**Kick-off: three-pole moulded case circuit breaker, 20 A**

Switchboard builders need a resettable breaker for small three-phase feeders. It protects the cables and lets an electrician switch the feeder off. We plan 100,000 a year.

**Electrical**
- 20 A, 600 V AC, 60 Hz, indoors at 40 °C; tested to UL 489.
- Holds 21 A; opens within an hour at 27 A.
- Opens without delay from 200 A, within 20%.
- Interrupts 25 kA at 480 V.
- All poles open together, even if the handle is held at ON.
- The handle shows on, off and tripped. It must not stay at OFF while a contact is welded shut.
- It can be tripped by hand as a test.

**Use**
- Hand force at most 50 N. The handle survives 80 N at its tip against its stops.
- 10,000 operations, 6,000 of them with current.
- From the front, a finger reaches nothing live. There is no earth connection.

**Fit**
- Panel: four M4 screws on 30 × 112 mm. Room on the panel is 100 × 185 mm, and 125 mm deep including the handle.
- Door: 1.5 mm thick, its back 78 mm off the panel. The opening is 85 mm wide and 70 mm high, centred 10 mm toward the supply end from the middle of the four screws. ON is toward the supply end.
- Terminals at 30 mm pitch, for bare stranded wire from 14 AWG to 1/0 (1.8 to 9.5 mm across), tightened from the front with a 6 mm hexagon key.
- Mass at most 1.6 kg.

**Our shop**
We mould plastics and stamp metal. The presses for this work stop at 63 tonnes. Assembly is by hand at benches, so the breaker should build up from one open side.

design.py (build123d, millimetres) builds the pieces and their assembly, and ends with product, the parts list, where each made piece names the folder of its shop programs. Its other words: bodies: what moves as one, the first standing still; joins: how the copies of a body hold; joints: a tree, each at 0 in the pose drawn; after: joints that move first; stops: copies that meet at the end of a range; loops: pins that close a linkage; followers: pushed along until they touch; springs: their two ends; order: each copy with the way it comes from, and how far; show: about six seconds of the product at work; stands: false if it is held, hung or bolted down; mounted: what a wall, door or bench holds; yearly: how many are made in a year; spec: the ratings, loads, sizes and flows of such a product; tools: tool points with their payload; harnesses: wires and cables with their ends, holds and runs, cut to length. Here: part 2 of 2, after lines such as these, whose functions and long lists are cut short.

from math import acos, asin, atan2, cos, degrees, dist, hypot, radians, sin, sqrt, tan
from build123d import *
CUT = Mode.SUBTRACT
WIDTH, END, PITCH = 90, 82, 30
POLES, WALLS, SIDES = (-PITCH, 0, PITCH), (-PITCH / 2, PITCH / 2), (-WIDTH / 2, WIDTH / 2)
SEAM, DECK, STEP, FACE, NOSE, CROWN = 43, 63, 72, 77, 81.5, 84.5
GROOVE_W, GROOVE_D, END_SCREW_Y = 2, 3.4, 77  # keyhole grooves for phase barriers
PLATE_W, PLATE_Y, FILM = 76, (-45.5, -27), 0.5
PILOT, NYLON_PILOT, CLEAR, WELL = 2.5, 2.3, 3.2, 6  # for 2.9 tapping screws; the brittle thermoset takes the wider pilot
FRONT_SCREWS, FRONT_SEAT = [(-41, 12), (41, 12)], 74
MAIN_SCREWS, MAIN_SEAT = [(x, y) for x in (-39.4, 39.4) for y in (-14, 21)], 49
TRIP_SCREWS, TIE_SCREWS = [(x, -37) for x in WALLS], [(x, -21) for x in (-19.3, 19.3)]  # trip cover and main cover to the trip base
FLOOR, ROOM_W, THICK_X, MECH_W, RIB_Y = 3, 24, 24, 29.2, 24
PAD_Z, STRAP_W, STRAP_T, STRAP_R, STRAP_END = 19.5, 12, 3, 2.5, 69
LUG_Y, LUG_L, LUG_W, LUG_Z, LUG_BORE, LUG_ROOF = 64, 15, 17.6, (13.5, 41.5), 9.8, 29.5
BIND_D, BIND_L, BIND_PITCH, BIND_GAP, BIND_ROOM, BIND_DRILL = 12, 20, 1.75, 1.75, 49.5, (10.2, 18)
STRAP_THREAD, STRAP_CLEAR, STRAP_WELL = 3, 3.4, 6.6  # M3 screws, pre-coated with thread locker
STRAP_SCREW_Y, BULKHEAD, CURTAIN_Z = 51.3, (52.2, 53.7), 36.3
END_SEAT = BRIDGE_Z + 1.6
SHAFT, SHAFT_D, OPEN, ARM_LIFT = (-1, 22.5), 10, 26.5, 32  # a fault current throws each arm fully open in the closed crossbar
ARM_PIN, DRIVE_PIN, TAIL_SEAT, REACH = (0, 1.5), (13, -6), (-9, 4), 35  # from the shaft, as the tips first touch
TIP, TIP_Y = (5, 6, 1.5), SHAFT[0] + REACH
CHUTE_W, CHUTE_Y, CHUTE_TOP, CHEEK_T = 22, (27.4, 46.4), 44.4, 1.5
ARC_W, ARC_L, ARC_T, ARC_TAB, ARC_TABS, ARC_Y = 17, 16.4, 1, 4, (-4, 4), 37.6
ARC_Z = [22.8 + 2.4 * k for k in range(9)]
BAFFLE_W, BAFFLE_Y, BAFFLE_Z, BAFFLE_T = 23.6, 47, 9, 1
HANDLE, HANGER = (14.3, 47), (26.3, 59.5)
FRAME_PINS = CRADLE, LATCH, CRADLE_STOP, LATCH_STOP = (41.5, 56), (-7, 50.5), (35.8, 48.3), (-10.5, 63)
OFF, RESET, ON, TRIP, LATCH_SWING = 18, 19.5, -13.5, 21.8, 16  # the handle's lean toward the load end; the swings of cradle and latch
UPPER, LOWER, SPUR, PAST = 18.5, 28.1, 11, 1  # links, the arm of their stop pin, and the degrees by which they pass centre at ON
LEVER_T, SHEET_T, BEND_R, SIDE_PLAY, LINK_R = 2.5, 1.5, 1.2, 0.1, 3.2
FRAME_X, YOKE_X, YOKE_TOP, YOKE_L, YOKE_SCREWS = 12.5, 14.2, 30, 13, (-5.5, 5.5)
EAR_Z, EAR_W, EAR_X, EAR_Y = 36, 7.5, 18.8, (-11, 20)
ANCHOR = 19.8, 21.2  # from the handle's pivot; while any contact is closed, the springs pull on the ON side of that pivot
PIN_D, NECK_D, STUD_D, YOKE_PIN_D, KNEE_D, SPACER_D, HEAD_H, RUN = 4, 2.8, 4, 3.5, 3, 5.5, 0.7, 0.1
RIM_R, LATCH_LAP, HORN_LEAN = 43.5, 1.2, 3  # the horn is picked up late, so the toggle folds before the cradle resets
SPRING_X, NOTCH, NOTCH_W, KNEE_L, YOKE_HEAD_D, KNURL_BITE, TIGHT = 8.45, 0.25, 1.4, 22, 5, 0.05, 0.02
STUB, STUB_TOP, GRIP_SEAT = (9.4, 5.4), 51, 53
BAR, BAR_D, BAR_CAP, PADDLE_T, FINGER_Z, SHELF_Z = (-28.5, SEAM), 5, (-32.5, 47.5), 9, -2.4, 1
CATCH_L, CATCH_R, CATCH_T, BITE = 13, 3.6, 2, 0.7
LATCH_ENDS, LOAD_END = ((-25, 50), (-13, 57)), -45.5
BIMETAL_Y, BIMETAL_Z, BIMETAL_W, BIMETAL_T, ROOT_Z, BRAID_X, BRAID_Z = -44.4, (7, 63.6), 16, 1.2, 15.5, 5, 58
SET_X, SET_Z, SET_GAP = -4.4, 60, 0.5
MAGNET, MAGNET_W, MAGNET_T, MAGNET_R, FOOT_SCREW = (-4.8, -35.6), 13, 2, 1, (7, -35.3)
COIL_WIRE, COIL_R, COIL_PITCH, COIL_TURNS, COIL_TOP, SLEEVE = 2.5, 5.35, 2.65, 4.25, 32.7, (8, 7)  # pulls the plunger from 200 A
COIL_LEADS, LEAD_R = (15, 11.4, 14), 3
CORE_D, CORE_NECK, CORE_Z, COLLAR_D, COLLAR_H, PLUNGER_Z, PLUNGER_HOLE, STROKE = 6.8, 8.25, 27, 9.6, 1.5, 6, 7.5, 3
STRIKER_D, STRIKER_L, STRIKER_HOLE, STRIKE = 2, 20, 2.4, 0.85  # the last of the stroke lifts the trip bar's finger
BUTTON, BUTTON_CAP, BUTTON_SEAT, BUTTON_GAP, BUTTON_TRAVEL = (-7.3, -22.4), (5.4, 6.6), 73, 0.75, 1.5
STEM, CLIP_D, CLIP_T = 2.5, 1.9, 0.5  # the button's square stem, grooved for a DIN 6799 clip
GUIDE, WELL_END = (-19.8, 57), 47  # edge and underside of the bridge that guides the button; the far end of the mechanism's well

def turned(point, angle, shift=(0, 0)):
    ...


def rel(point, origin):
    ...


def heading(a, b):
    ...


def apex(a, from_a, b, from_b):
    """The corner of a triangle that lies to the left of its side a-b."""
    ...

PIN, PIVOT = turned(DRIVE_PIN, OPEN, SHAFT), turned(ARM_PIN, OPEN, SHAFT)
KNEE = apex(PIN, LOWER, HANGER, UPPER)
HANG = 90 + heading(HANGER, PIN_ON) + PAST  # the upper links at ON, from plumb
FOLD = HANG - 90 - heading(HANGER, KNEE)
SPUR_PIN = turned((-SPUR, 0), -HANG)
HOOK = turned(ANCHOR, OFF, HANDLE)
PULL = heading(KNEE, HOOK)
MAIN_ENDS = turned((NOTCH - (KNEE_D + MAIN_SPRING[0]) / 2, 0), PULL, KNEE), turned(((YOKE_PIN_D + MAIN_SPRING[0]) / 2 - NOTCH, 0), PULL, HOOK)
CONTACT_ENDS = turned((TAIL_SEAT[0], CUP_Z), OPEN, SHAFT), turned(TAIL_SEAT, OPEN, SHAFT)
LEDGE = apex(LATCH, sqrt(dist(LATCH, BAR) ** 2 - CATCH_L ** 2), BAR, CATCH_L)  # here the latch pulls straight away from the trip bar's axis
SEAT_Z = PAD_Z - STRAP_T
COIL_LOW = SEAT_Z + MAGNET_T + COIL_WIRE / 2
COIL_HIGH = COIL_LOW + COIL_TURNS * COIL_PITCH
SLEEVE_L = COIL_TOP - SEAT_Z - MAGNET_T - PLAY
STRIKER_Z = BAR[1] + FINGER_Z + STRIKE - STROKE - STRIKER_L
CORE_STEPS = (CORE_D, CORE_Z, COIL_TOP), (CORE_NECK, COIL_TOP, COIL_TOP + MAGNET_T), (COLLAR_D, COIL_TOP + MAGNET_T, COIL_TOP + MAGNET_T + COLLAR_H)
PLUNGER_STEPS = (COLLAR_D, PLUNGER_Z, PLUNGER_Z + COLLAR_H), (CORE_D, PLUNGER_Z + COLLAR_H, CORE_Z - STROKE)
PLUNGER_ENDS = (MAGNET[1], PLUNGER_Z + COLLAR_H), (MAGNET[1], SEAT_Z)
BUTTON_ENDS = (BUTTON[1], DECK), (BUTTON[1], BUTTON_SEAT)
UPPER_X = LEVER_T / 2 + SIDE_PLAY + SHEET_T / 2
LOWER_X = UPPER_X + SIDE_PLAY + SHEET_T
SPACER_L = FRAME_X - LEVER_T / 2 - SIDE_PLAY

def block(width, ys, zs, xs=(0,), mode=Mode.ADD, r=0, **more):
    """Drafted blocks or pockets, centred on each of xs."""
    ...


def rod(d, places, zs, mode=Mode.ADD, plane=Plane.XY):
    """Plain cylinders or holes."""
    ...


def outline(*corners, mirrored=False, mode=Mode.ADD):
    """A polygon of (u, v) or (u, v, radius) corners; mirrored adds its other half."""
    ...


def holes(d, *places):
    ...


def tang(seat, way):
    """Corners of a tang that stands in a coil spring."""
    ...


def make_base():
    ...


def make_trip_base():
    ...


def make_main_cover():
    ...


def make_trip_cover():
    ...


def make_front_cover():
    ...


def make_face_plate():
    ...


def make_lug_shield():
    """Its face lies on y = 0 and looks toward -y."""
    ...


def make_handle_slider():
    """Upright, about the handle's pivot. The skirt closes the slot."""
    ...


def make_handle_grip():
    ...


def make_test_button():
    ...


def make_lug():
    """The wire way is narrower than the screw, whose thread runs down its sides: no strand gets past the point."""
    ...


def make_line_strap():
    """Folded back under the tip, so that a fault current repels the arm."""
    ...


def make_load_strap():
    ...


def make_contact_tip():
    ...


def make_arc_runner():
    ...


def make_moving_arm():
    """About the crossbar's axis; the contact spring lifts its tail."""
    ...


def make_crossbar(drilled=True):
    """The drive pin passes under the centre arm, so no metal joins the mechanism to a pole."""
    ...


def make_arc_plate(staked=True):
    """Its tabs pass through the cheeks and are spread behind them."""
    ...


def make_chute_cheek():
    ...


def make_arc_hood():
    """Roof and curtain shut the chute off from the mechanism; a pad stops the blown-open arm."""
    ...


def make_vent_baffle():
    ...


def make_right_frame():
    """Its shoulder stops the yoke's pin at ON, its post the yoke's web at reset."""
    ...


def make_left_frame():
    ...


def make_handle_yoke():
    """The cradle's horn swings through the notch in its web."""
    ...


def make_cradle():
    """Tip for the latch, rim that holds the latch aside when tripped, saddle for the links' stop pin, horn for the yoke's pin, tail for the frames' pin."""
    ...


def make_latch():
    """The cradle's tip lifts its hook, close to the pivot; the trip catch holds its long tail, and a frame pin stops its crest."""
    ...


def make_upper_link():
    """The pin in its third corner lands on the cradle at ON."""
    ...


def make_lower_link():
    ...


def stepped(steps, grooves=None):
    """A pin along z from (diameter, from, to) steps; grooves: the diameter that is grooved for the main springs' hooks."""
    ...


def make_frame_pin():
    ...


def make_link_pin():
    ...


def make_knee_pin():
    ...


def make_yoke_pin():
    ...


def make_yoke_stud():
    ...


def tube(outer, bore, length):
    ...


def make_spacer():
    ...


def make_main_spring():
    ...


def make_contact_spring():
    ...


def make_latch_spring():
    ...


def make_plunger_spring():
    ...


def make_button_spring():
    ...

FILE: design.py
# Trip unit

def make_trip_catch():
    """A hook for the latch's tail and a seat for the latch spring; the trip bar is moulded through its eye."""
    seat, push, way = rel(LATCH_ENDS[0], BAR), heading(*LATCH_ENDS), heading(BAR, LEDGE)
    with BuildPart() as part:
        with BuildSketch(Plane.YZ):
            with Locations(Rot(Z=way)):
                outline((0, -BITE), (0, -CATCH_R), (CATCH_L + 3, -CATCH_R, 1.5), (CATCH_L + 3, 0, 1), (CATCH_L, 0), (CATCH_L, -BITE))
            outline((-2, 0), (2, 0), (*turned((0, -3.6), push, seat), 1), *tang(seat, push), (*turned((0, 3.6), push, seat), 1), (*turned((-3, 3.6), push, seat), 1))
            Circle(CATCH_R)
            holes(2 * (CATCH_R - CATCH_T), (0, 0))
        extrude(amount=CATCH_T / 2, both=True)
    return part.part


def make_trip_bar():
    with BuildPart() as part:
        rod(BAR_D, [(0, 0)], (-PITCH - 9, PITCH), plane=Plane.YZ)
        # Hub for the catch, stops between the bearing caps, paddles for the bimetals, fingers for the strikers and the button's shelf
        xs, top = [x + MAGNET[0] for x in POLES], SET_Z - BAR[1]
        for depth in (5, -2.8):
            block(CATCH_T + 3.6, (-5, 5), (0, depth), plane=Plane.XZ)
        block(2, (1, 4), (0, 2.5), (1.2 - ROOM_W / 2, ROOM_W / 2 - 1.2), plane=Plane.XZ)
        block(5.6, (top - 2.5, top + 2.3), (0, PADDLE_T), xs, r=1, plane=Plane.XZ)
        block(5, (0, top - 1), (0, 4), xs, plane=Plane.XZ)
        block(5, (FINGER_Z, 1.4), (0, BAR[0] - MAGNET[1] + 1.6), xs, plane=Plane.XZ)
        block(4.4, (-1.8, SHELF_Z), (0, BAR[0] - BUTTON[1] - 1.6), [BUTTON[0]], plane=Plane.XZ)
        add(make_trip_catch(), mode=CUT)
    return part.part


def make_bimetal():
    with BuildPart() as part:
        with BuildSketch(Plane.XZ.offset(-BIMETAL_Y)):
            outline(*[(BIMETAL_W / 2, z, 1) for z in BIMETAL_Z], mirrored=True)
            holes(2, (SET_X, SET_Z))
        extrude(amount=-BIMETAL_T)
    return part.part


def make_magnet_frame():
    """A C round the coil, on a wide foot whose tab carries the bimetal."""
    t, r, (x, y), low, top = MAGNET_T, MAGNET_R, MAGNET, SEAT_Z, COIL_TOP
    back, web, face = y - MAGNET_W / 2, y + COIL_R + COIL_WIRE / 2 + 0.5, BIMETAL_Y + BIMETAL_T
    with BuildPart() as part:
        with BuildSketch(Plane.YZ.offset(x)):
            outline((y, low), (web + t, low, r + t), (web + t, top + t, r + t), (back, top + t), (back, top), (web, top, r), (web, low + t, r), (y, low + t))
        extrude(amount=MAGNET_W / 2, both=True)
        with BuildSketch(Plane.YZ):
            outline((web - r, low + t), (face, low + t, r + t), (face, BIMETAL_Z[0]), (face + t, BIMETAL_Z[0]), (face + t, low, r), (web - r, low))
        extrude(amount=MAGNET_W / 2 - x, both=True)
        rod(CORE_NECK - KNURL_BITE, [MAGNET], (top, top + t), CUT)
        rod(PLUNGER_HOLE, [MAGNET], (low, low + t), CUT)
        rod(CLEAR, [FOOT_SCREW], (low, low + t), CUT)
    return part.part


def make_trip_coil():
    """Enamelled wire; its bared ends lie on the magnet frame's foot and on the load strap, well clear of the winding."""
    (first, out, last), pad = COIL_LEADS, PAD_Z + COIL_WIRE / 2
    with BuildPart() as quarter:
        with BuildSketch(Plane.XZ):
            with Locations((COIL_R, COIL_LOW)):
                Circle(COIL_WIRE / 2)
        sweep(path=Edge.make_helix(COIL_PITCH, COIL_PITCH / 4, COIL_R, (0, 0, COIL_LOW)), is_frenet=True)
    with BuildPart() as part:
        with BuildLine():
            FilletPolyline((-COIL_R, 0, COIL_HIGH), (-COIL_R, -out, COIL_HIGH), (-COIL_R, -out, pad), (last - COIL_R, -out, pad), radius=LEAD_R)
        with BuildSketch(Plane.XZ):
            with Locations((-COIL_R, COIL_HIGH)):
                Circle(COIL_WIRE / 2)
        sweep()
        with Locations([Location((0, 0, k * COIL_PITCH / 4), 90 + 90 * k) for k in range(round(4 * COIL_TURNS))]):
            add(quarter.part)
        rod(COIL_WIRE, [(COIL_R, COIL_LOW)], (0, first), plane=Plane.YZ)
    return part.part


def make_coil_sleeve():
    return tube(*SLEEVE, SLEEVE_L)


def make_magnet_core():
    with BuildPart() as part:
        add(stepped(CORE_STEPS))
        rod(STRIKER_HOLE, [(0, 0)], (CORE_Z, SEAM), CUT)
    return part.part


def make_plunger():
    with BuildPart() as part:
        add(stepped(PLUNGER_STEPS))
        rod(STRIKER_D - TIGHT, [(0, 0)], (STRIKER_Z - 1, CORE_Z), CUT)
    return part.part


# Bought parts

def tapping_screw(length):
    with BuildPart() as part:
        with BuildSketch(Plane.XZ):
            outline((0, -length), (0.3, -length), (1.45, 2.3 - length), (1.45, 0), (2.75, 0), (2.75, 2.4, 1.3), (0, 2.4))
        revolve(axis=Axis.Z)
        with Locations((0, 0, 2.4)):
            Box(3.2, 0.7, 3, mode=CUT)
            Box(0.7, 3.2, 3, mode=CUT)
    return part.part


def socket_screw(d, length, key, head=None):
    """A set screw, or with head (across, high) a button head screw."""
    with BuildPart() as part:
        rod(d, [(0, 0)], (-length, 0))
        chamfer(part.edges().sort_by(Axis.Z)[0], min(0.12 * d, 0.6))
        if head:
            rod(head[0], [(0, 0)], (0, head[1]))
            fillet(part.edges().sort_by(Axis.Z)[-1], head[1] - 0.3)
        with BuildSketch(Plane.XY.offset(head[1] if head else 0)):
            RegularPolygon(key / 2, 6, major_radius=False)
        extrude(amount=-0.7 * key, mode=CUT)
    return part.part


def nut():
    with BuildPart() as part:
        with BuildSketch():
            RegularPolygon(2, 6, major_radius=False)
            Circle(1, mode=CUT)
        extrude(amount=1.6)
    return part.part


def e_clip():
    with BuildPart() as part:
        with BuildSketch():
            Circle(2.25)
            holes(CLIP_D, (0, 0))
            outline((0.75, 0), (1, 3), mirrored=True, mode=CUT)
        extrude(amount=CLIP_T)
    return part.part


def at(x, point=(0, 0), angle=0):
    return Location((x, *point), (angle, 0, 0))


if __name__ == "__main__":
    across, terminals = Rot(0, 90, 0), [(x, e) for e in (1, -1) for x in POLES]
    handle, magnets = at(0, HANDLE, OFF), [Pos(x + MAGNET[0], MAGNET[1]) for x in POLES]
    shield, lug, line_strap, load_strap = make_lug_shield(), make_lug(), make_line_strap(), make_load_strap()
    tip, runner, arm, contact_spring = make_contact_tip(), make_arc_runner(), make_moving_arm(), make_contact_spring()
    plate, cheek, baffle, hood = make_arc_plate(), make_chute_cheek(), make_vent_baffle(), make_arc_hood()
    upper, lower, main_spring, spacer = make_upper_link(), make_lower_link(), make_main_spring(), make_spacer()
    frame_pin, link_pin, stud = make_frame_pin(), make_link_pin(), make_yoke_stud()
    bimetal, magnet, trip_coil, sleeve = make_bimetal(), make_magnet_frame(), make_trip_coil(), make_coil_sleeve()
    core, plunger, plunger_spring = make_magnet_core(), make_plunger(), make_plunger_spring()
    stubby, short, medium, long = (tapping_screw(length) for length in (6.5, 9.5, 13, 19))
    binding, strap_screw, set_screw = socket_screw(BIND_D, BIND_L, 6), socket_screw(STRAP_THREAD, 6, 2, (5.7, 1.65)), socket_screw(2, 10, 0.9)
    dowel, striker, lock_nut = stepped([(KNEE_D, 0, 10)]), stepped([(STRIKER_D, 0, STRIKER_L)]), nut()
    assembly = Compound(children=[
        Location() * make_base(),  # Base-1
        Location() * make_trip_base(),  # Trip base-1
        Location() * make_main_cover(),  # Main cover-1
        Location() * make_trip_cover(),  # Trip cover-1
        Location() * make_front_cover(),  # Front cover-1
        at(0, (sum(PLATE_Y) / 2, FACE - FILM - 0.1)) * make_face_plate(),  # Face plate-1
        handle * make_handle_slider(),  # Handle slider-1
        handle * make_handle_grip(),  # Handle grip-1
        Location(BUTTON) * make_test_button(),  # Test button-1
        at(BUTTON[0], BUTTON_ENDS[0]) * make_button_spring(),  # Button spring-1
        Location((*BUTTON, GUIDE[1] - CLIP_T)) * e_clip(),  # Button clip-1
        *[Location((x, e * END, 0), 90 + 90 * e) * shield for x, e in terminals],  # Lug shield
        *[at(x, (e * LUG_Y, 0)) * lug for x, e in terminals],  # Lug
        *[at(x, (e * LUG_Y, PAD_Z + BIND_GAP + BIND_L)) * binding for x, e in terminals],  # Binding screw
        *[at(x, (e * LUG_Y, LUG_Z[0]), 180) * strap_screw for x, e in terminals],  # Strap screw
        *[at(x) * line_strap for x in POLES],  # Line strap
        *[at(x) * load_strap for x in POLES],  # Load strap
        *[at(x, (TIP_Y, PAD_Z)) * tip for x in POLES],  # Contact tip
        *[at(x, turned((REACH, 0), OPEN, SHAFT), OPEN + 180) * tip for x in POLES],  # Contact tip
        *[at(x, (TIP_Y + TIP[1] / 2 + 0.3, PAD_Z)) * runner for x in POLES],  # Arc runner
        at(0, SHAFT, OPEN) * make_crossbar(),  # Crossbar-1
        *[at(x, SHAFT, OPEN) * arm for x in POLES],  # Moving arm
        *[at(x, CONTACT_ENDS[0], OPEN) * contact_spring for x in POLES],  # Contact spring
        *[at(x - 5, PIVOT) * across * dowel for x in POLES],  # Arm pin
        at(-14, PIN) * across * stepped([(KNEE_D, 0, 28)]),  # Drive pin-1
        *[at(x, (ARC_Y, z)) * plate for x in POLES for z in ARC_Z],  # Arc plate
        *[at(x + s * (ARC_W + CHEEK_T) / 2) * cheek for x in POLES for s in (-1, 1)],  # Chute cheek
        *[at(x) * hood for x in POLES],  # Arc hood
        *[at(x, (BAFFLE_Y, 0)) * baffle for x in POLES],  # Vent baffle
        at(-FRAME_X) * make_left_frame(),  # Left frame-1
        at(FRAME_X) * make_right_frame(),  # Right frame-1
        *[at(0, p) * across * frame_pin for p in FRAME_PINS],  # Frame pin
        *[at(x, p) * across * spacer for x in (-FRAME_X, FRAME_X - SPACER_L) for p in (CRADLE, LATCH)],  # Spacer
        at(0, CRADLE) * make_cradle(),  # Cradle-1
        at(0, LATCH) * make_latch(),  # Latch-1
        *[at(0, turned(p, HANG - FOLD, HANGER)) * across * link_pin for p in ((0, 0), SPUR_PIN)],  # Link pin
        *[at(s * UPPER_X, HANGER, HANG - FOLD) * upper for s in (-1, 1)],  # Upper link
        *[at(s * LOWER_X, PIN, heading(PIN, KNEE)) * lower for s in (-1, 1)],  # Lower link
        at(0, KNEE) * across * make_knee_pin(),  # Knee pin-1
        handle * make_handle_yoke(),  # Handle yoke-1
        at(0, HOOK) * across * make_yoke_pin(),  # Yoke pin-1
        *[handle * Rot(0, s * 90, 0) * stud for s in (-1, 1)],  # Yoke stud
        *[at(s * SPRING_X, MAIN_ENDS[0], PULL - 90) * Rot(0, 0, 90) * main_spring for s in (-1, 1)],  # Main spring
        at(0, BAR) * make_trip_bar(),  # Trip bar-1
        at(0, BAR) * make_trip_catch(),  # Trip catch-1
        at(0, LATCH_ENDS[0], heading(*LATCH_ENDS) - 90) * make_latch_spring(),  # Latch spring-1
        *[at(x) * bimetal for x in POLES],  # Bimetal
        *[at(x + SET_X, (BAR[0] - PADDLE_T - SET_GAP - 10, SET_Z), 90) * set_screw for x in POLES],  # Calibration screw
        *[at(x + SET_X, (BIMETAL_Y, SET_Z), 90) * lock_nut for x in POLES],  # Lock nut
        *[at(x) * magnet for x in POLES],  # Magnet frame
        *[place * trip_coil for place in magnets],  # Trip coil
        *[place * Pos(Z=SEAT_Z + MAGNET_T) * sleeve for place in magnets],  # Coil sleeve
        *[place * core for place in magnets],  # Magnet core
        *[place * plunger for place in magnets],  # Plunger
        *[place * Pos(Z=STRIKER_Z) * striker for place in magnets],  # Striker pin
        *[place * Pos(Z=PLUNGER_ENDS[0][1]) * plunger_spring for place in magnets],  # Plunger spring
        *[at(x, (e * END_SCREW_Y, END_SEAT)) * short for x, e in terminals],  # Short screw
        *[at(s * EAR_X, (y, EAR_Z + SHEET_T)) * short for s in (-1, 1) for y in EAR_Y],  # Short screw
        *[handle * at(x, (0, YOKE_TOP - SHEET_T), 180) * stubby for x in YOKE_SCREWS],  # Slider screw
        handle * at(0, (0, GRIP_SEAT)) * short,  # Short screw-11
        *[at(x + FOOT_SCREW[0], (FOOT_SCREW[1], SEAT_Z + MAGNET_T)) * short for x in POLES],  # Short screw
        *[at(x, (e * STRAP_SCREW_Y, PAD_Z)) * medium for x, e in terminals],  # Medium screw
        *[at(x, (y, MAIN_SEAT)) * medium for x, y in MAIN_SCREWS + TIE_SCREWS + TRIP_SCREWS],  # Medium screw
        *[at(x, (y, FRONT_SEAT)) * long for x, y in FRONT_SCREWS],  # Long screw
    ])


def made(material, finish, *names, **more):
    return {name: {"folder": name.lower().replace(" ", "_"), "material": material, "finish": finish, **more} for name in names}


def copies(name, *numbers):
    return [f"{name}-{n}" for n in numbers]


def hinge(name, on, point, span=None, x=0, **more):
    return {"name": name, "type": "hinge", "on": on, "moves": name, "at": [x, *point], "axis": [1, 0, 0], **({"range": span} if span else {}), **more}


def stop(joint, value, *between):
    return {"joint": joint, "at": value, "between": between}


def spring(copy, x, ends, first, second):
    return {"copy": copy, "from": [first, [x, *ends[0]]], "to": [second, [x, *ends[1]]]}


def put(names, way=None, travel=70, **more):
    return {"put": [names] if isinstance(names, str) else names, **({"from": way, "travel": travel} if way else {}), **more}


def group(name, *steps):
    return {"group": name, "steps": steps}


def on_horn(swing):
    """The handle's turn from OFF at which its pin lies on the horn of the swung cradle."""
    reach = turned(rel(HOOK, CRADLE), -HORN_LEAN)[0] - turned(rel(HANDLE, CRADLE), -HORN_LEAN - swing)[0]
    return HORN_LEAN + swing + degrees(acos(reach / hypot(*ANCHOR))) - heading(HANDLE, HOOK)


def resetting(swing, seconds):
    """The handle and the cradle move while the crossbar rests on its posts."""
    hanger = turned(rel(HANGER, CRADLE), swing, CRADLE)
    fold = heading(hanger, apex(PIN, LOWER, hanger, UPPER)) - heading(HANGER, KNEE) - swing
    return {"move": {"handle": on_horn(swing), "cradle": swing, "toggle": fold}, "seconds": seconds, "steady": True}


UP, DOWN, LEFT, RIGHT, LINE, LOAD = (0, 0, 1), (0, 0, -1), (-1, 0, 0), (1, 0, 0), (0, 1, 0), (0, -1, 0)
HANDLE_UP, HANDLE_DOWN, ARM_UP = [(0, *turned((0, 1), a)) for a in (OFF, OFF + 180, OPEN)]
EACH = list(enumerate(POLES, 1))
LUGS = list(enumerate([(x, e * LUG_Y) for e in (1, -1) for x in POLES], 1))
BIND_TURNS = [360 * rise / BIND_PITCH for rise in (-BIND_GAP, BIND_ROOM - PAD_Z - BIND_GAP - BIND_L)]
BAR_SWING, MIDWAY, SNAP, OVER, HOT = -8.5, on_horn(-TRIP), (-27.5, -7), 1.6, -3
CLOSING = {"move": {"handle": SNAP[0]}, "seconds": 0.8}, {"move": {"handle": ON - OFF, "toggle": FOLD, "cradle": 0}, "seconds": 0.2}
GREY, STEEL = "#55595e plastic", "zinc steel"

product = {
    "name": "Three-pole moulded case circuit breaker, 20 A",
    "yearly": 100000,
    "pieces": {
        **made("BMC", GREY, "Base", "Trip base", "Main cover", "Trip cover"),
        **made("PC V0", GREY, "Front cover", "Face plate"),
        **made("PC V0", "#c8c8c4 plastic", "Test button"),
        **made("PA6-GF30 V0", GREY, "Lug shield", "Handle slider", "Handle grip"),
        **made("bakelite", "#4a2f22 plastic", "Crossbar", "Trip bar"),
        **made("PA6-GF30 V0", "#d8d2c0 plastic", "Chute cheek", "Arc hood"),
        **made("vulcanised fibre", "#8a3b2a plastic", "Vent baffle"),
        **made("aluminium 6061-T6", "tin", "Lug"),
        **made("copper ETP", "silver", "Line strap", "Load strap", "Moving arm"),
        **made("silver contact AgSnO2", "silver", "Contact tip"),
        **made("bimetal strip steel", "nickel", "Bimetal"),
        **made("steel DC01", STEEL, "Arc plate", set=True),
        **made("steel DC01", "nickel", "Arc runner", "Magnet frame"),
        **made("cold-heading steel C10C", STEEL, "Magnet core", "Plunger"),
        **made("copper ETP", "copper", "Trip coil"),  # winding wire with class 200 enamel
        **made("PTFE", "white plastic", "Coil sleeve"),
        **made("structural steel S355", STEEL, "Left frame", "Right frame", "Handle yoke", "Upper link", "Spacer"),
        **made("case-hardening steel 16MnCr5", "blackened steel", "Cradle", "Latch", "Trip catch", "Lower link", "Knee pin"),
        **made("case-hardening steel 16MnCr5", "blackened steel", "Frame pin", "Link pin", "Yoke pin", "Yoke stud", set=True),
        **made("spring steel", "steel", "Main spring", "Contact spring", "Latch spring", "Plunger spring", "Button spring"),
        # The striker pins are austenitic stainless steel, so that they carry no flux
        **{name: {"bought": size} for name, size in {
            "Binding screw": "ISO4026 M12x20", "Strap screw": "ISO7380 M3x6", "Calibration screw": "ISO4026 M2x10", "Arm pin": "ISO2338 3x10", "Drive pin": "ISO2338 3x28",
            "Lock nut": "ISO4032 M2", "Striker pin": "ISO2338 2x20", "Button clip": "DIN6799 1.9",
            "Slider screw": "TAPPING 2.9x6.5", "Short screw": "TAPPING 2.9x9.5", "Medium screw": "TAPPING 2.9x13", "Long screw": "TAPPING 2.9x19"}.items()},
    },
    "bodies": {
        "case": ["Base-1"],
        "handle": ["Handle yoke-1", "Handle slider-1", "Handle grip-1", "Yoke pin-1", *copies("Yoke stud", 1, 2), *copies("Slider screw", 1, 2), "Short screw-11"],
        "cradle": ["Cradle-1"], "latch": ["Latch-1"], "trip bar": ["Trip bar-1", "Trip catch-1"], "test": ["Test button-1", "Button clip-1"],
        "toggle": [*copies("Link pin", 1, 2), "Knee pin-1", *copies("Upper link", 1, 2)],
        "knee": copies("Lower link", 1, 2),
        "crossbar": ["Crossbar-1", "Drive pin-1"],
        **{f"arm {n}": [f"Moving arm-{n}", f"Contact tip-{n + 3}", f"Arm pin-{n}"] for n, x in EACH},
        **{f"plunger {n}": [f"Plunger-{n}", f"Striker pin-{n}"] for n, x in EACH},
        **{f"bimetal {n}": [f"Bimetal-{n}", f"Calibration screw-{n}", f"Lock nut-{n}"] for n, x in EACH},
        **{f"binding {n}": [f"Binding screw-{n}"] for n, place in LUGS},
    },
    "joins": [
        ["Face plate-1", "Trip cover-1", "glue"], ["Trip bar-1", "Trip catch-1", "overmould"],
        *[[f"{a}-{n}", f"Line strap-{n}", "solder"] for n, x in EACH for a in ("Contact tip", "Arc runner")],
        *[[f"Contact tip-{n + 3}", f"Moving arm-{n}", "solder"] for n, x in EACH],
        *[[f"Trip coil-{n}", f"{other}-{n}", "solder"] for n, x in EACH for other in ("Load strap", "Magnet frame")],
        *[[f"{a}-{n}", f"{b}-{n}", how] for n, x in EACH for a, b, how in (("Bimetal", "Magnet frame", "weld"), ("Magnet core", "Magnet frame", "press"), ("Striker pin", "Plunger", "press"))],
        *[[f"Arc plate-{k + 1}", f"Chute cheek-{k // len(ARC_Z) * 2 + side}", "stake"] for k in range(3 * len(ARC_Z)) for side in (1, 2)],
        *[[f"Arm pin-{n}", f"Moving arm-{n}", "press"] for n, x in EACH],
        *[[pin, f"{side} frame-1", "stake"] for pin in copies("Frame pin", 1, 2, 3, 4) for side in ("Left", "Right")],
        *[[pin, "Handle yoke-1", "stake"] for pin in ("Yoke pin-1", *copies("Yoke stud", 1, 2))],
        *[["Link pin-1", link, "stake"] for link in copies("Upper link", 1, 2)],
        *[["Knee pin-1", link, "press"] for link in copies("Upper link", 1, 2)],
    ],
    "joints": [
        hinge("handle", "case", HANDLE, [ON - OFF, RESET - OFF], after={"cradle": OVER, "crossbar": 0}),
        hinge("trip bar", "case", BAR, [BAR_SWING, 0]),
        hinge("latch", "case", LATCH, [0, LATCH_SWING], after={"trip bar": BAR_SWING}),
        hinge("cradle", "case", CRADLE, [-TRIP, OVER], after={"trip bar": BAR_SWING, "latch": LATCH_SWING, "handle": MIDWAY, "crossbar": 0}),
        hinge("toggle", "cradle", HANGER, [0, FOLD], after={"handle": ON - OFF, "cradle": 0}),
        hinge("knee", "toggle", KNEE),
        hinge("crossbar", "case", SHAFT),
        *[hinge(f"arm {n}", "crossbar", PIVOT, [0, ARM_LIFT], x, after={"handle": ON - OFF, "toggle": FOLD, "cradle": 0}) for n, x in EACH],
        *[{"name": f"plunger {n}", "type": "slide", "on": "case", "moves": f"plunger {n}", "at": [x + MAGNET[0], MAGNET[1], PAD_Z], "axis": UP, "range": [0, STROKE]} for n, x in EACH],
        *[hinge(f"bimetal {n}", "case", (BIMETAL_Y, ROOT_Z), [HOT, 0], x, flexes=f"Bimetal-{n}", holds_by="load") for n, x in EACH],
        {"name": "test", "type": "slide", "on": "case", "moves": "test", "at": [*BUTTON, DECK], "axis": DOWN, "range": [0, BUTTON_TRAVEL]},
        *[{"name": f"binding {n}", "type": "screw", "on": "case", "moves": f"binding {n}", "at": [*place, LUG_ROOF], "axis": UP, "pitch": BIND_PITCH, "range": BIND_TURNS} for n, place in LUGS],
    ],
    "loops": [{"between": ["knee", "crossbar"], "at": [0, *PIN], "axis": RIGHT}],
    "stops": [
        stop("handle", ON - OFF, "Yoke pin-1", "Right frame-1"), stop("handle", RESET - OFF, "Handle yoke-1", "Right frame-1"),
        stop("toggle", 0, "Crossbar-1", "Main cover-1"), stop("toggle", FOLD, "Link pin-2", "Cradle-1"),
        stop("cradle", -TRIP, "Cradle-1", "Frame pin-3"), stop("latch", LATCH_SWING, "Latch-1", "Frame pin-4"),
        *[stop(f"arm {n}", ARM_LIFT, f"Moving arm-{n}", f"Arc hood-{n}") for n, x in EACH],
        stop("test", 0, "Button clip-1", "Main cover-1"), stop("test", BUTTON_TRAVEL, "Test button-1", "Main cover-1"),
        *[stop(f"plunger {n}", value, f"Plunger-{n}", other) for n, x in EACH for value, other in ((0, "Trip base-1"), (STROKE, f"Magnet core-{n}"))],
    ],
    "followers": [
        *[{"joint": f"arm {n}", "between": [f"Contact tip-{n + 3}", f"Contact tip-{n}"], "toward": -1} for n, x in EACH],
        {"joint": "trip bar", "between": ["Trip bar-1", "Test button-1", *copies("Striker pin", 1, 2, 3), *copies("Calibration screw", 1, 2, 3)], "toward": 1},
    ],
    "springs": [
        *[spring(f"Main spring-{n}", x, MAIN_ENDS, "toggle", "handle") for n, x in ((1, -SPRING_X), (2, SPRING_X))],
        *[spring(f"Contact spring-{n}", x, CONTACT_ENDS, "crossbar", f"arm {n}") for n, x in EACH],
        *[spring(f"Plunger spring-{n}", x + MAGNET[0], PLUNGER_ENDS, f"plunger {n}", "case") for n, x in EACH],
        spring("Latch spring-1", 0, LATCH_ENDS, "trip bar", "latch"),
        spring("Button spring-1", BUTTON[0], BUTTON_ENDS, "case", "test"),
    ],
    "order": [
        put("Base-1"),
        *[step for n, x in EACH for step in (
            group(f"line {n}", put(f"Line strap-{n}"), put(f"Contact tip-{n}", UP), put(f"Arc runner-{n}", UP), put(f"Lug-{n}", LINE), put(f"Strap screw-{n}", DOWN), put(f"Binding screw-{n}", UP)),
            put(f"@line {n}", UP), put(f"Medium screw-{n}", UP))],
        *[step for n, x in EACH for step in (
            group(f"chute {n}", put(f"Chute cheek-{2 * n - 1}"), put([f"Arc plate-{n * len(ARC_Z) - k}" for k in range(len(ARC_Z))], RIGHT), put(f"Chute cheek-{2 * n}", RIGHT)),
            put(f"@chute {n}", UP), put(f"Vent baffle-{n}", UP))],
        put("Trip base-1", UP),
        # Frame and bimetal are welded and plated first; the sleeve goes in through the core's hole once both ends of the coil are brazed
        *[step for n, x in EACH for step in (
            group(f"plunger {n}", put(f"Plunger-{n}"), put(f"Striker pin-{n}", UP), put(f"Plunger spring-{n}", UP)),
            group(f"coil {n}", put(f"Load strap-{n}"), put(f"Trip coil-{n}", UP)),
            group(f"trip {n}", put(f"Magnet frame-{n}"), put(f"Bimetal-{n}", UP), put(f"@coil {n}", LEFT), put(f"Coil sleeve-{n}", UP), put(f"Magnet core-{n}", UP),
                  put(f"Calibration screw-{n}", LOAD), put(f"Lock nut-{n}", LOAD), put(f"@plunger {n}", DOWN), put(f"Lug-{n + 3}", LOAD), put(f"Strap screw-{n + 3}", DOWN), put(f"Binding screw-{n + 3}", UP)),
            put(f"@trip {n}", UP), put([f"Medium screw-{n + 3}", f"Short screw-{n + 11}"], UP))],
        group("toggle", put("Cradle-1"), put("Link pin-1", RIGHT), put("Upper link-1", LEFT), put("Link pin-2", RIGHT), put("Upper link-2", RIGHT), put("Knee pin-1", RIGHT),
              put("Lower link-1", LEFT), put("Lower link-2", RIGHT)),
        group("yoke", put("Handle yoke-1"), put("Handle slider-1", HANDLE_UP), put(copies("Slider screw", 1, 2), HANDLE_DOWN)),
        *[group(f"arm {n}", put(f"Moving arm-{n}"), put(f"Contact tip-{n + 3}", DOWN)) for n, x in EACH],
        # The centre arm's pin is pressed first, while the bore is open at both ends for punch and anvil
        group("crossbar", put("Crossbar-1"), put(copies("Contact spring", 1, 2, 3), ARM_UP),
              *[step for n, way in ((2, LEFT), (1, LEFT), (3, RIGHT)) for step in (put(f"@arm {n}", ARM_UP), put(f"Arm pin-{n}", way))]),
        group("mechanism", put("Left frame-1"), put(copies("Frame pin", 1, 2, 3, 4), RIGHT), put(copies("Spacer", 1, 2), RIGHT), put("@toggle", RIGHT), put("Latch-1", RIGHT),
              put(copies("Spacer", 3, 4), RIGHT), put("Right frame-1", RIGHT), put("@yoke", HANDLE_UP),
              put("Yoke stud-1", path=[[5.5, 0, 0], [0, 0, -60]]), put("Yoke stud-2", path=[[-5.5, 0, 0], [0, 0, -60]]), put("Yoke pin-1", LEFT),
              put("Arc hood-2", DOWN), put("@crossbar", DOWN), put("Drive pin-1", RIGHT), put(copies("Main spring", 1, 2), path=[[0, 6, -2], [0, *turned((60, 0), 40)]])),
        put("@mechanism", UP), put(copies("Short screw", 7, 8, 9, 10), UP), put(copies("Arc hood", 1, 3), UP),
        group("trip bar", put("Trip catch-1"), put("Trip bar-1", LOAD)),
        put("@trip bar", path=[[3, 0, 0], [0, 0, 24], [0, -6, 0], [0, 0, 40]]), put("Latch spring-1", path=[[6, 0, 0], [0, -9, 3], [0, 0, 50]]),
        put(copies("Lug shield", 1, 2, 3), LINE), put(copies("Lug shield", 4, 5, 6), LOAD),
        group("cover", put("Main cover-1"), put("Button spring-1", UP), put("Test button-1", UP), put("Button clip-1", LOAD)),
        put("@cover", UP), put(copies("Medium screw", *range(7, 13)), UP), put(copies("Short screw", 1, 2, 3), UP),
        put("Front cover-1", path=[[0, 0, 8], [0, -14, 40]]), put(copies("Long screw", 1, 2), UP),
        put("Handle grip-1", HANDLE_UP), put("Short screw-11", HANDLE_UP),
        put("Trip cover-1", UP), put(copies("Medium screw", 13, 14), UP), put(copies("Short screw", 4, 5, 6), UP), put("Face plate-1", UP),
    ],
    "harnesses": [{
        "name": f"Braid {n}", "after": f"Contact tip-{n + 3}",
        "ends": {"arm": {"on": f"Moving arm-{n}", "by": "weld", "at": [x + LEVER_T / 2, *turned((TAIL_SEAT[0], TAIL_SEAT[1] + 2), OPEN, SHAFT)], "out": [0.3 if x else 0.6, -1, -0.3]},
                 "bimetal": {"on": f"Bimetal-{n}", "by": "weld", "at": [x + BRAID_X, BIMETAL_Y + BIMETAL_T, BRAID_Z], "out": [0, 0.5, -1], "after": "@mechanism"}},
        "runs": [["arm", 58 if x else 61, [x + BRAID_X + 1, -32, 30], "bimetal"]],
        "wires": [[f"L{n}", "arm.1", "bimetal.1", "AWG10 brown PTFE flex 600 V", 20]]} for n, x in EACH],
    "show": [
        *CLOSING, {"move": {"handle": SNAP[1]}, "seconds": 0.8}, {"move": {"handle": 0, "toggle": 0, "cradle": 0}, "seconds": 0.2},
        *CLOSING, {"move": {"test": BUTTON_TRAVEL}, "seconds": 0.9}, {"move": {"latch": LATCH_SWING}, "seconds": 0.2},
        {"move": {"cradle": -TRIP, "toggle": FOLD}, "seconds": 0.2}, *[resetting(-TRIP * k / 4, 0.25) for k in (4, 3, 2, 1, 0)],
        {"move": {"latch": 0}, "seconds": 0.2}, {"move": {"test": 0}, "seconds": 0.3},
    ],
    "stands": False, "mounted": ["Base-1", "Trip base-1"],
    "spec": {
        "volts": 600, "amps": 20, "hz": 60, "ka": 25, "bil_kv": 8, "watts_lost": 5, "cooling": "AN", "ip": "IP20", "grams": 1400, "size": [WIDTH, 2 * END, None],
        "mates": [["Base-1", "holes 30"], ["Trip base-1", "holes 30"], *[[f"Lug-{n}", "box terminal 14 to 1/0 AWG"] for n, place in LUGS]],
        "swap": {"pull": UP, "grip": "Main cover-1", "release": "six binding screws and four M4 panel screws", "live": False, "tools": True},
        "loads": [{"joint": "handle", "newtons": 80}],
    },
}
